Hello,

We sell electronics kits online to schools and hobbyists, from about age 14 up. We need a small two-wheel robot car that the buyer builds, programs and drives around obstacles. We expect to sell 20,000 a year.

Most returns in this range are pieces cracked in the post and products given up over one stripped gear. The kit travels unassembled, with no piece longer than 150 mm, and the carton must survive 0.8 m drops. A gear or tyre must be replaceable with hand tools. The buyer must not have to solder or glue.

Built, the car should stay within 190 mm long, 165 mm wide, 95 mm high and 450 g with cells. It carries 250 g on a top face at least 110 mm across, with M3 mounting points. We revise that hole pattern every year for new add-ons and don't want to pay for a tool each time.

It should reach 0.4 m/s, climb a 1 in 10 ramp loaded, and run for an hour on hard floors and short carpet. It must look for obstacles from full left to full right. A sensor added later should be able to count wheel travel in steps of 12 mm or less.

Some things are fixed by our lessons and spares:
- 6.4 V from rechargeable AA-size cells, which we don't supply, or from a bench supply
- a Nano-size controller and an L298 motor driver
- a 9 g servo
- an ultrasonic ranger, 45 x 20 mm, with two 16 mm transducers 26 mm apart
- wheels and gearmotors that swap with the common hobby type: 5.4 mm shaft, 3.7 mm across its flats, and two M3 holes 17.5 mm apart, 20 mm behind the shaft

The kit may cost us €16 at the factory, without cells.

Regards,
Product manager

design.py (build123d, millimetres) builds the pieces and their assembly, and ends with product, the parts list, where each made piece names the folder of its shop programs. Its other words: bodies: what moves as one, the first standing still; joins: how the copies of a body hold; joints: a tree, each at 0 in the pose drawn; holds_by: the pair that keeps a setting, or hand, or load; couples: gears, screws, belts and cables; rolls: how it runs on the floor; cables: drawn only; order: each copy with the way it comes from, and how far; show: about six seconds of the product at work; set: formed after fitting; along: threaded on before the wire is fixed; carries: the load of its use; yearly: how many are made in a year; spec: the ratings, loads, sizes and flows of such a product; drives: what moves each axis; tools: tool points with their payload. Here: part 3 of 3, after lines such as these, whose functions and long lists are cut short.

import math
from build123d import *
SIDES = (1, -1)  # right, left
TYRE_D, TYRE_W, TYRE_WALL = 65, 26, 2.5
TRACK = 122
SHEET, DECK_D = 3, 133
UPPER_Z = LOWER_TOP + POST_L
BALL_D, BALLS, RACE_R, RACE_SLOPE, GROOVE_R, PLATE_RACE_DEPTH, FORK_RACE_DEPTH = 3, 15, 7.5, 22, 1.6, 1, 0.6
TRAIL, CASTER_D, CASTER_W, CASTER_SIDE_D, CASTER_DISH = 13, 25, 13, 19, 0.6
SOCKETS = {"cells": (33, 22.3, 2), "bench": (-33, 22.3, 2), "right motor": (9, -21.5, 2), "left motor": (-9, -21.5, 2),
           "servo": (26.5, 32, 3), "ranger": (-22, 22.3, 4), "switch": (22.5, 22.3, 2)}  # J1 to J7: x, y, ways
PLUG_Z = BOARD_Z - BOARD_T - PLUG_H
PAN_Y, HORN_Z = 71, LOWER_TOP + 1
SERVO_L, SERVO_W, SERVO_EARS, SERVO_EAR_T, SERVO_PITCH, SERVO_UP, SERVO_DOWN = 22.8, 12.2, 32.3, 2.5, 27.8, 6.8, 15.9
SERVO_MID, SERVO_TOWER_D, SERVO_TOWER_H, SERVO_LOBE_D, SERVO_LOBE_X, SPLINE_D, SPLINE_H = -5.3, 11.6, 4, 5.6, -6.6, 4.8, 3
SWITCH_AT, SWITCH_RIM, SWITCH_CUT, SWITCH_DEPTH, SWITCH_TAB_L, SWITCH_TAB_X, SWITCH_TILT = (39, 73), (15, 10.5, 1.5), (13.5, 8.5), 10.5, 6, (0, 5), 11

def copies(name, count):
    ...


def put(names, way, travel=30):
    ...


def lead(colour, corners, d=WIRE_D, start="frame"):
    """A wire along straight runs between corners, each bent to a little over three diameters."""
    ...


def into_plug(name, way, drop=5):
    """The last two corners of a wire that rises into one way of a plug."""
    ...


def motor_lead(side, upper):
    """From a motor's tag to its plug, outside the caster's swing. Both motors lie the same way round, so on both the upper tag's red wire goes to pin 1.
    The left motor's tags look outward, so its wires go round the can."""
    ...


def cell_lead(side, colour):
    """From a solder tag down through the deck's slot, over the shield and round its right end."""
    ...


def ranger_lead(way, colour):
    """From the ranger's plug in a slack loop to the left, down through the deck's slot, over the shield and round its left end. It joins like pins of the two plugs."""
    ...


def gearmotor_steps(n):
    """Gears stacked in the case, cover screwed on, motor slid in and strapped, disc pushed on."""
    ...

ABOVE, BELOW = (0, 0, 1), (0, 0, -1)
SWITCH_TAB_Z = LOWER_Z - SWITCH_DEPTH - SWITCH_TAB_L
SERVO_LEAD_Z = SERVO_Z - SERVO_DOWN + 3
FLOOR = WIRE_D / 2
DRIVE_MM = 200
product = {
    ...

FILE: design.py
    # Rails
    #   Cells, 6.4 V (7.2 fresh), 0.5 A driving, 2 A with all drives stalled: red and black lead -> J1. Each cell has its own protection, and is charged outside the car.
    #   Each supply passes a diode, so the bare ends are dead; then J7 -> rocker switch -> J7 -> 2 A resettable fuse, against shorts. The switch is the stop for both.
    #   Motor rail, behind the diode's 0.4 V and 0.36 ohm of cells, springs, leads and fuse: 5.8 V driving, 5.5 V with both wheels stalled, 5.3 V with the servo too.
    #     It feeds the L298P bridge (4.8 V at least; 0.6 A a motor stalled) and two low-drop regulators.
    #   Servo, 5 V, 0.25 A moving, from a regulator of its own, which passes the 0.7 A of a stall and limits at 1 A.
    #   Logic, 5 V, 0.08 A: controller, the bridge's inputs, ranger. USB can keep these alive with the switch off.
    # Loads
    #   Right motor: bridge B -> J3 -> red and black wire to its tags; D5 sets the speed, D4 and D7 the direction, A2 reads its current on a shunt.
    #   Left motor: bridge A -> J4 -> red and black wire to its tags; D11 sets the speed, D8 and D12 the direction, A3 reads its current on a shunt.
    #   On J3 and J4 red is pin 1; D4 and D8 make it positive, and both wheels then turn the same way.
    #   The controller cuts a motor that takes over 0.45 A for a second. Resistors hold both bridges off in reset.
    #   Servo: J5, brown, red and orange wire; pulses from D3. Ranger: J6, four wires with a plug at each end and a slack loop; trigger A1, echo A0.
    #   Pins 1 to 4, on J6 and on the ranger, are the HC-SR04's: 5 V (red), trigger (yellow), echo (green), ground (black).
    #   There are no brakes, and the encoder discs have no sensors in this kit.
    "cables": [
        cell_lead(1, "red"), cell_lead(-1, "black"),
        *[lead("red", [*[(SWITCH_AT[0], SWITCH_AT[1] - x, z) for z in (SWITCH_TAB_Z, PLUG_Z - drop)], *into_plug("switch", way, drop)]) for x, way, drop in zip(SWITCH_TAB_X, (-0.5, 0.5), (10, 8.5))],
        lead("red", [(-77, -39, FLOOR), (-60, -42, FLOOR), (-47, -42, FLOOR), (-36, -37, FLOOR), (-12, -21, FLOOR), (-9, 6, FLOOR), (-9, 15, PLUG_Z - 9), *into_plug("bench", 0.5, 9)]),
        lead("black", [(-75, -36.5, FLOOR), (-60, -39, FLOOR), (-47, -40, 3 * FLOOR), (-36, -40.5, 3 * FLOOR), (-26, -36, FLOOR), (-10.5, -21.5, FLOOR), (-7.5, 6, FLOOR), (-7.5, 16, PLUG_Z - 11), *into_plug("bench", -0.5, 11)]),
        *[motor_lead(side, upper) for side in SIDES for upper in (True, False)],
        *[lead(colour, [*[(x, PAN_Y + 1.1 * k, SERVO_LEAD_Z) for x in (SERVO_MID + SERVO_L / 2, SOCKETS["servo"][0] + 1.1 * k)], *into_plug("servo", k)], d=1.1)
          for k, colour in ((-1, "brown"), (0, "red"), (1, "orange"))],
        *[ranger_lead(way, colour) for way, colour in ((1.5, "red"), (0.5, "yellow"), (-0.5, "green"), (-1.5, "black"))],
    ],
    "order": [
        *gearmotor_steps(1), *gearmotor_steps(2),
        *[{"group": f"wheel {n}", "steps": [{"put": [f"Wheel hub-{n}"]}, put(f"Tyre-{n}", (s, 0, 0))]} for n, s in zip((1, 2), SIDES)],
        {"group": "caster", "steps": [
            {"put": ["Caster plate-1"]}, *[put(ball, BELOW, 10) for ball in copies("Ball", BALLS)], put("Caster fork-1", BELOW, 10), put("Retainer washer-1", BELOW), put("Swivel rivet-1", BELOW, 35),
            put(copies("Caster post", 4), ABOVE, 10), put(copies("Caster screw", 4), BELOW, 40), put("Caster wheel-1", BELOW), put("Axle rivet-1", (0, 1, 0))]},
        {"group": "holder", "steps": [
            {"put": ["Battery tray-1"]}, put("Cell link-1", ABOVE, 15), put(copies("Solder tag", 2), (0, 1, 0), 10),
            *[put(f"{name}-{n}", (0, s, 0), 6) for n, s in zip((1, 2), SIDES) for name in ("Eyelet", "Cell spring", "Spring eyelet")]]},
        {"group": "shield", "steps": [
            {"put": ["Motor shield-1"]}, put([*copies("Controller strip", 2), *copies("Power socket", 5), "Servo socket-1", "Ranger socket-1"], BELOW, 10), put("Controller-1", BELOW, 10)]},
        {"group": "nose", "steps": [
            {"put": ["Nose-1"]}, put(["Switch housing-1", "Switch rocker-1"], ABOVE, 20), put(["Servo case-1", "Servo output-1"], BELOW, 20), put(copies("Servo screw", 2), BELOW, 30)]},
        {"group": "head", "steps": [
            {"put": ["Servo horn-1"]}, put("Ranger bracket-1", ABOVE, 10), put("Arm screw-1", BELOW, 10), put("Arm nut-1", ABOVE),
            put(copies("Ranger screw", 4), (0, 1, 0), 15), put(copies("Ranger spacer", 4), (0, -1, 0), 10),
            put(["Ranger board-1", "Ranger header-1", *copies("Transducer", 2)], (0, -1, 0), 12), put(copies("Ranger nut", 4), (0, -1, 0), 10), put("Ranger plug-2", (0, -1, 0), 10)]},
        {"put": ["Lower deck-1"]},
        put(copies("Deck post", 4), ABOVE, 10), put(copies("Post screw", 2), BELOW, 12), put(copies("Stud standoff", 2), BELOW, 12),
        put(copies("Motor bracket", 4), ABOVE, 35), put("@gearmotor 1", BELOW), put("@gearmotor 2", BELOW),
        *[step for n, s in zip((0, 2), SIDES) for step in (put(copies("Motor nut", 4)[n:n + 2], (-s, 0, 0), 5), put(copies("Motor screw", 4)[n:n + 2], (s, 0, 0), 35))],
        put("@caster", BELOW, 15), put("Ballast plate-1", ABOVE, 10), put(copies("Caster nut", 4), ABOVE, 10),
        put("@holder", ABOVE, 20), put(["Standoff-1", "Tray nut-1"], BELOW, 10), put(copies("Tray screw", 2), ABOVE, 25),
        put("@nose", BELOW, 15), put(copies("Nose screw", 2), BELOW, 12), put(copies("Nose nut", 2), ABOVE, 10),
        put("@head", ABOVE, 10), put("Horn screw-1", ABOVE),  # the cells' and the ranger's plugs go down through the slot before the shield closes it
        put("@shield", BELOW, 25), put(copies("Shield screw", 3), BELOW, 15), put([*copies("Power plug", 5), "Servo plug-1", "Ranger plug-1"], BELOW, 10),
        put("@wheel 1", (1, 0, 0), 15), put("@wheel 2", (-1, 0, 0), 15), put("Cell-1", ABOVE, 20), put("Cell-2", ABOVE, 20),
        put("Upper deck-1", ABOVE, 10), put(copies("Deck screw", 4), ABOVE, 12),
    ],
    "show": [
        {"move": {"switch": 2 * SWITCH_TILT, "caster swivel": 90}, "seconds": 0.6},
        {"move": {"roll": DRIVE_MM, "caster wheel": round(360 * DRIVE_MM / (math.pi * CASTER_D))}, "seconds": 2},
        {"move": {"sensor pan": 80}, "seconds": 0.5}, {"move": {"sensor pan": -80}, "seconds": 0.9},
        {"move": {"sensor pan": 0, "caster swivel": 270}, "seconds": 0.6},
        {"move": {"roll": 0, "caster wheel": round(720 * DRIVE_MM / (math.pi * CASTER_D))}, "seconds": 1.6},
    ],
    "spec": {"size": [TRACK + TYRE_W, None, UPPER_Z + SHEET + 2.3], "grams": 396, "volts": 6.4},
}
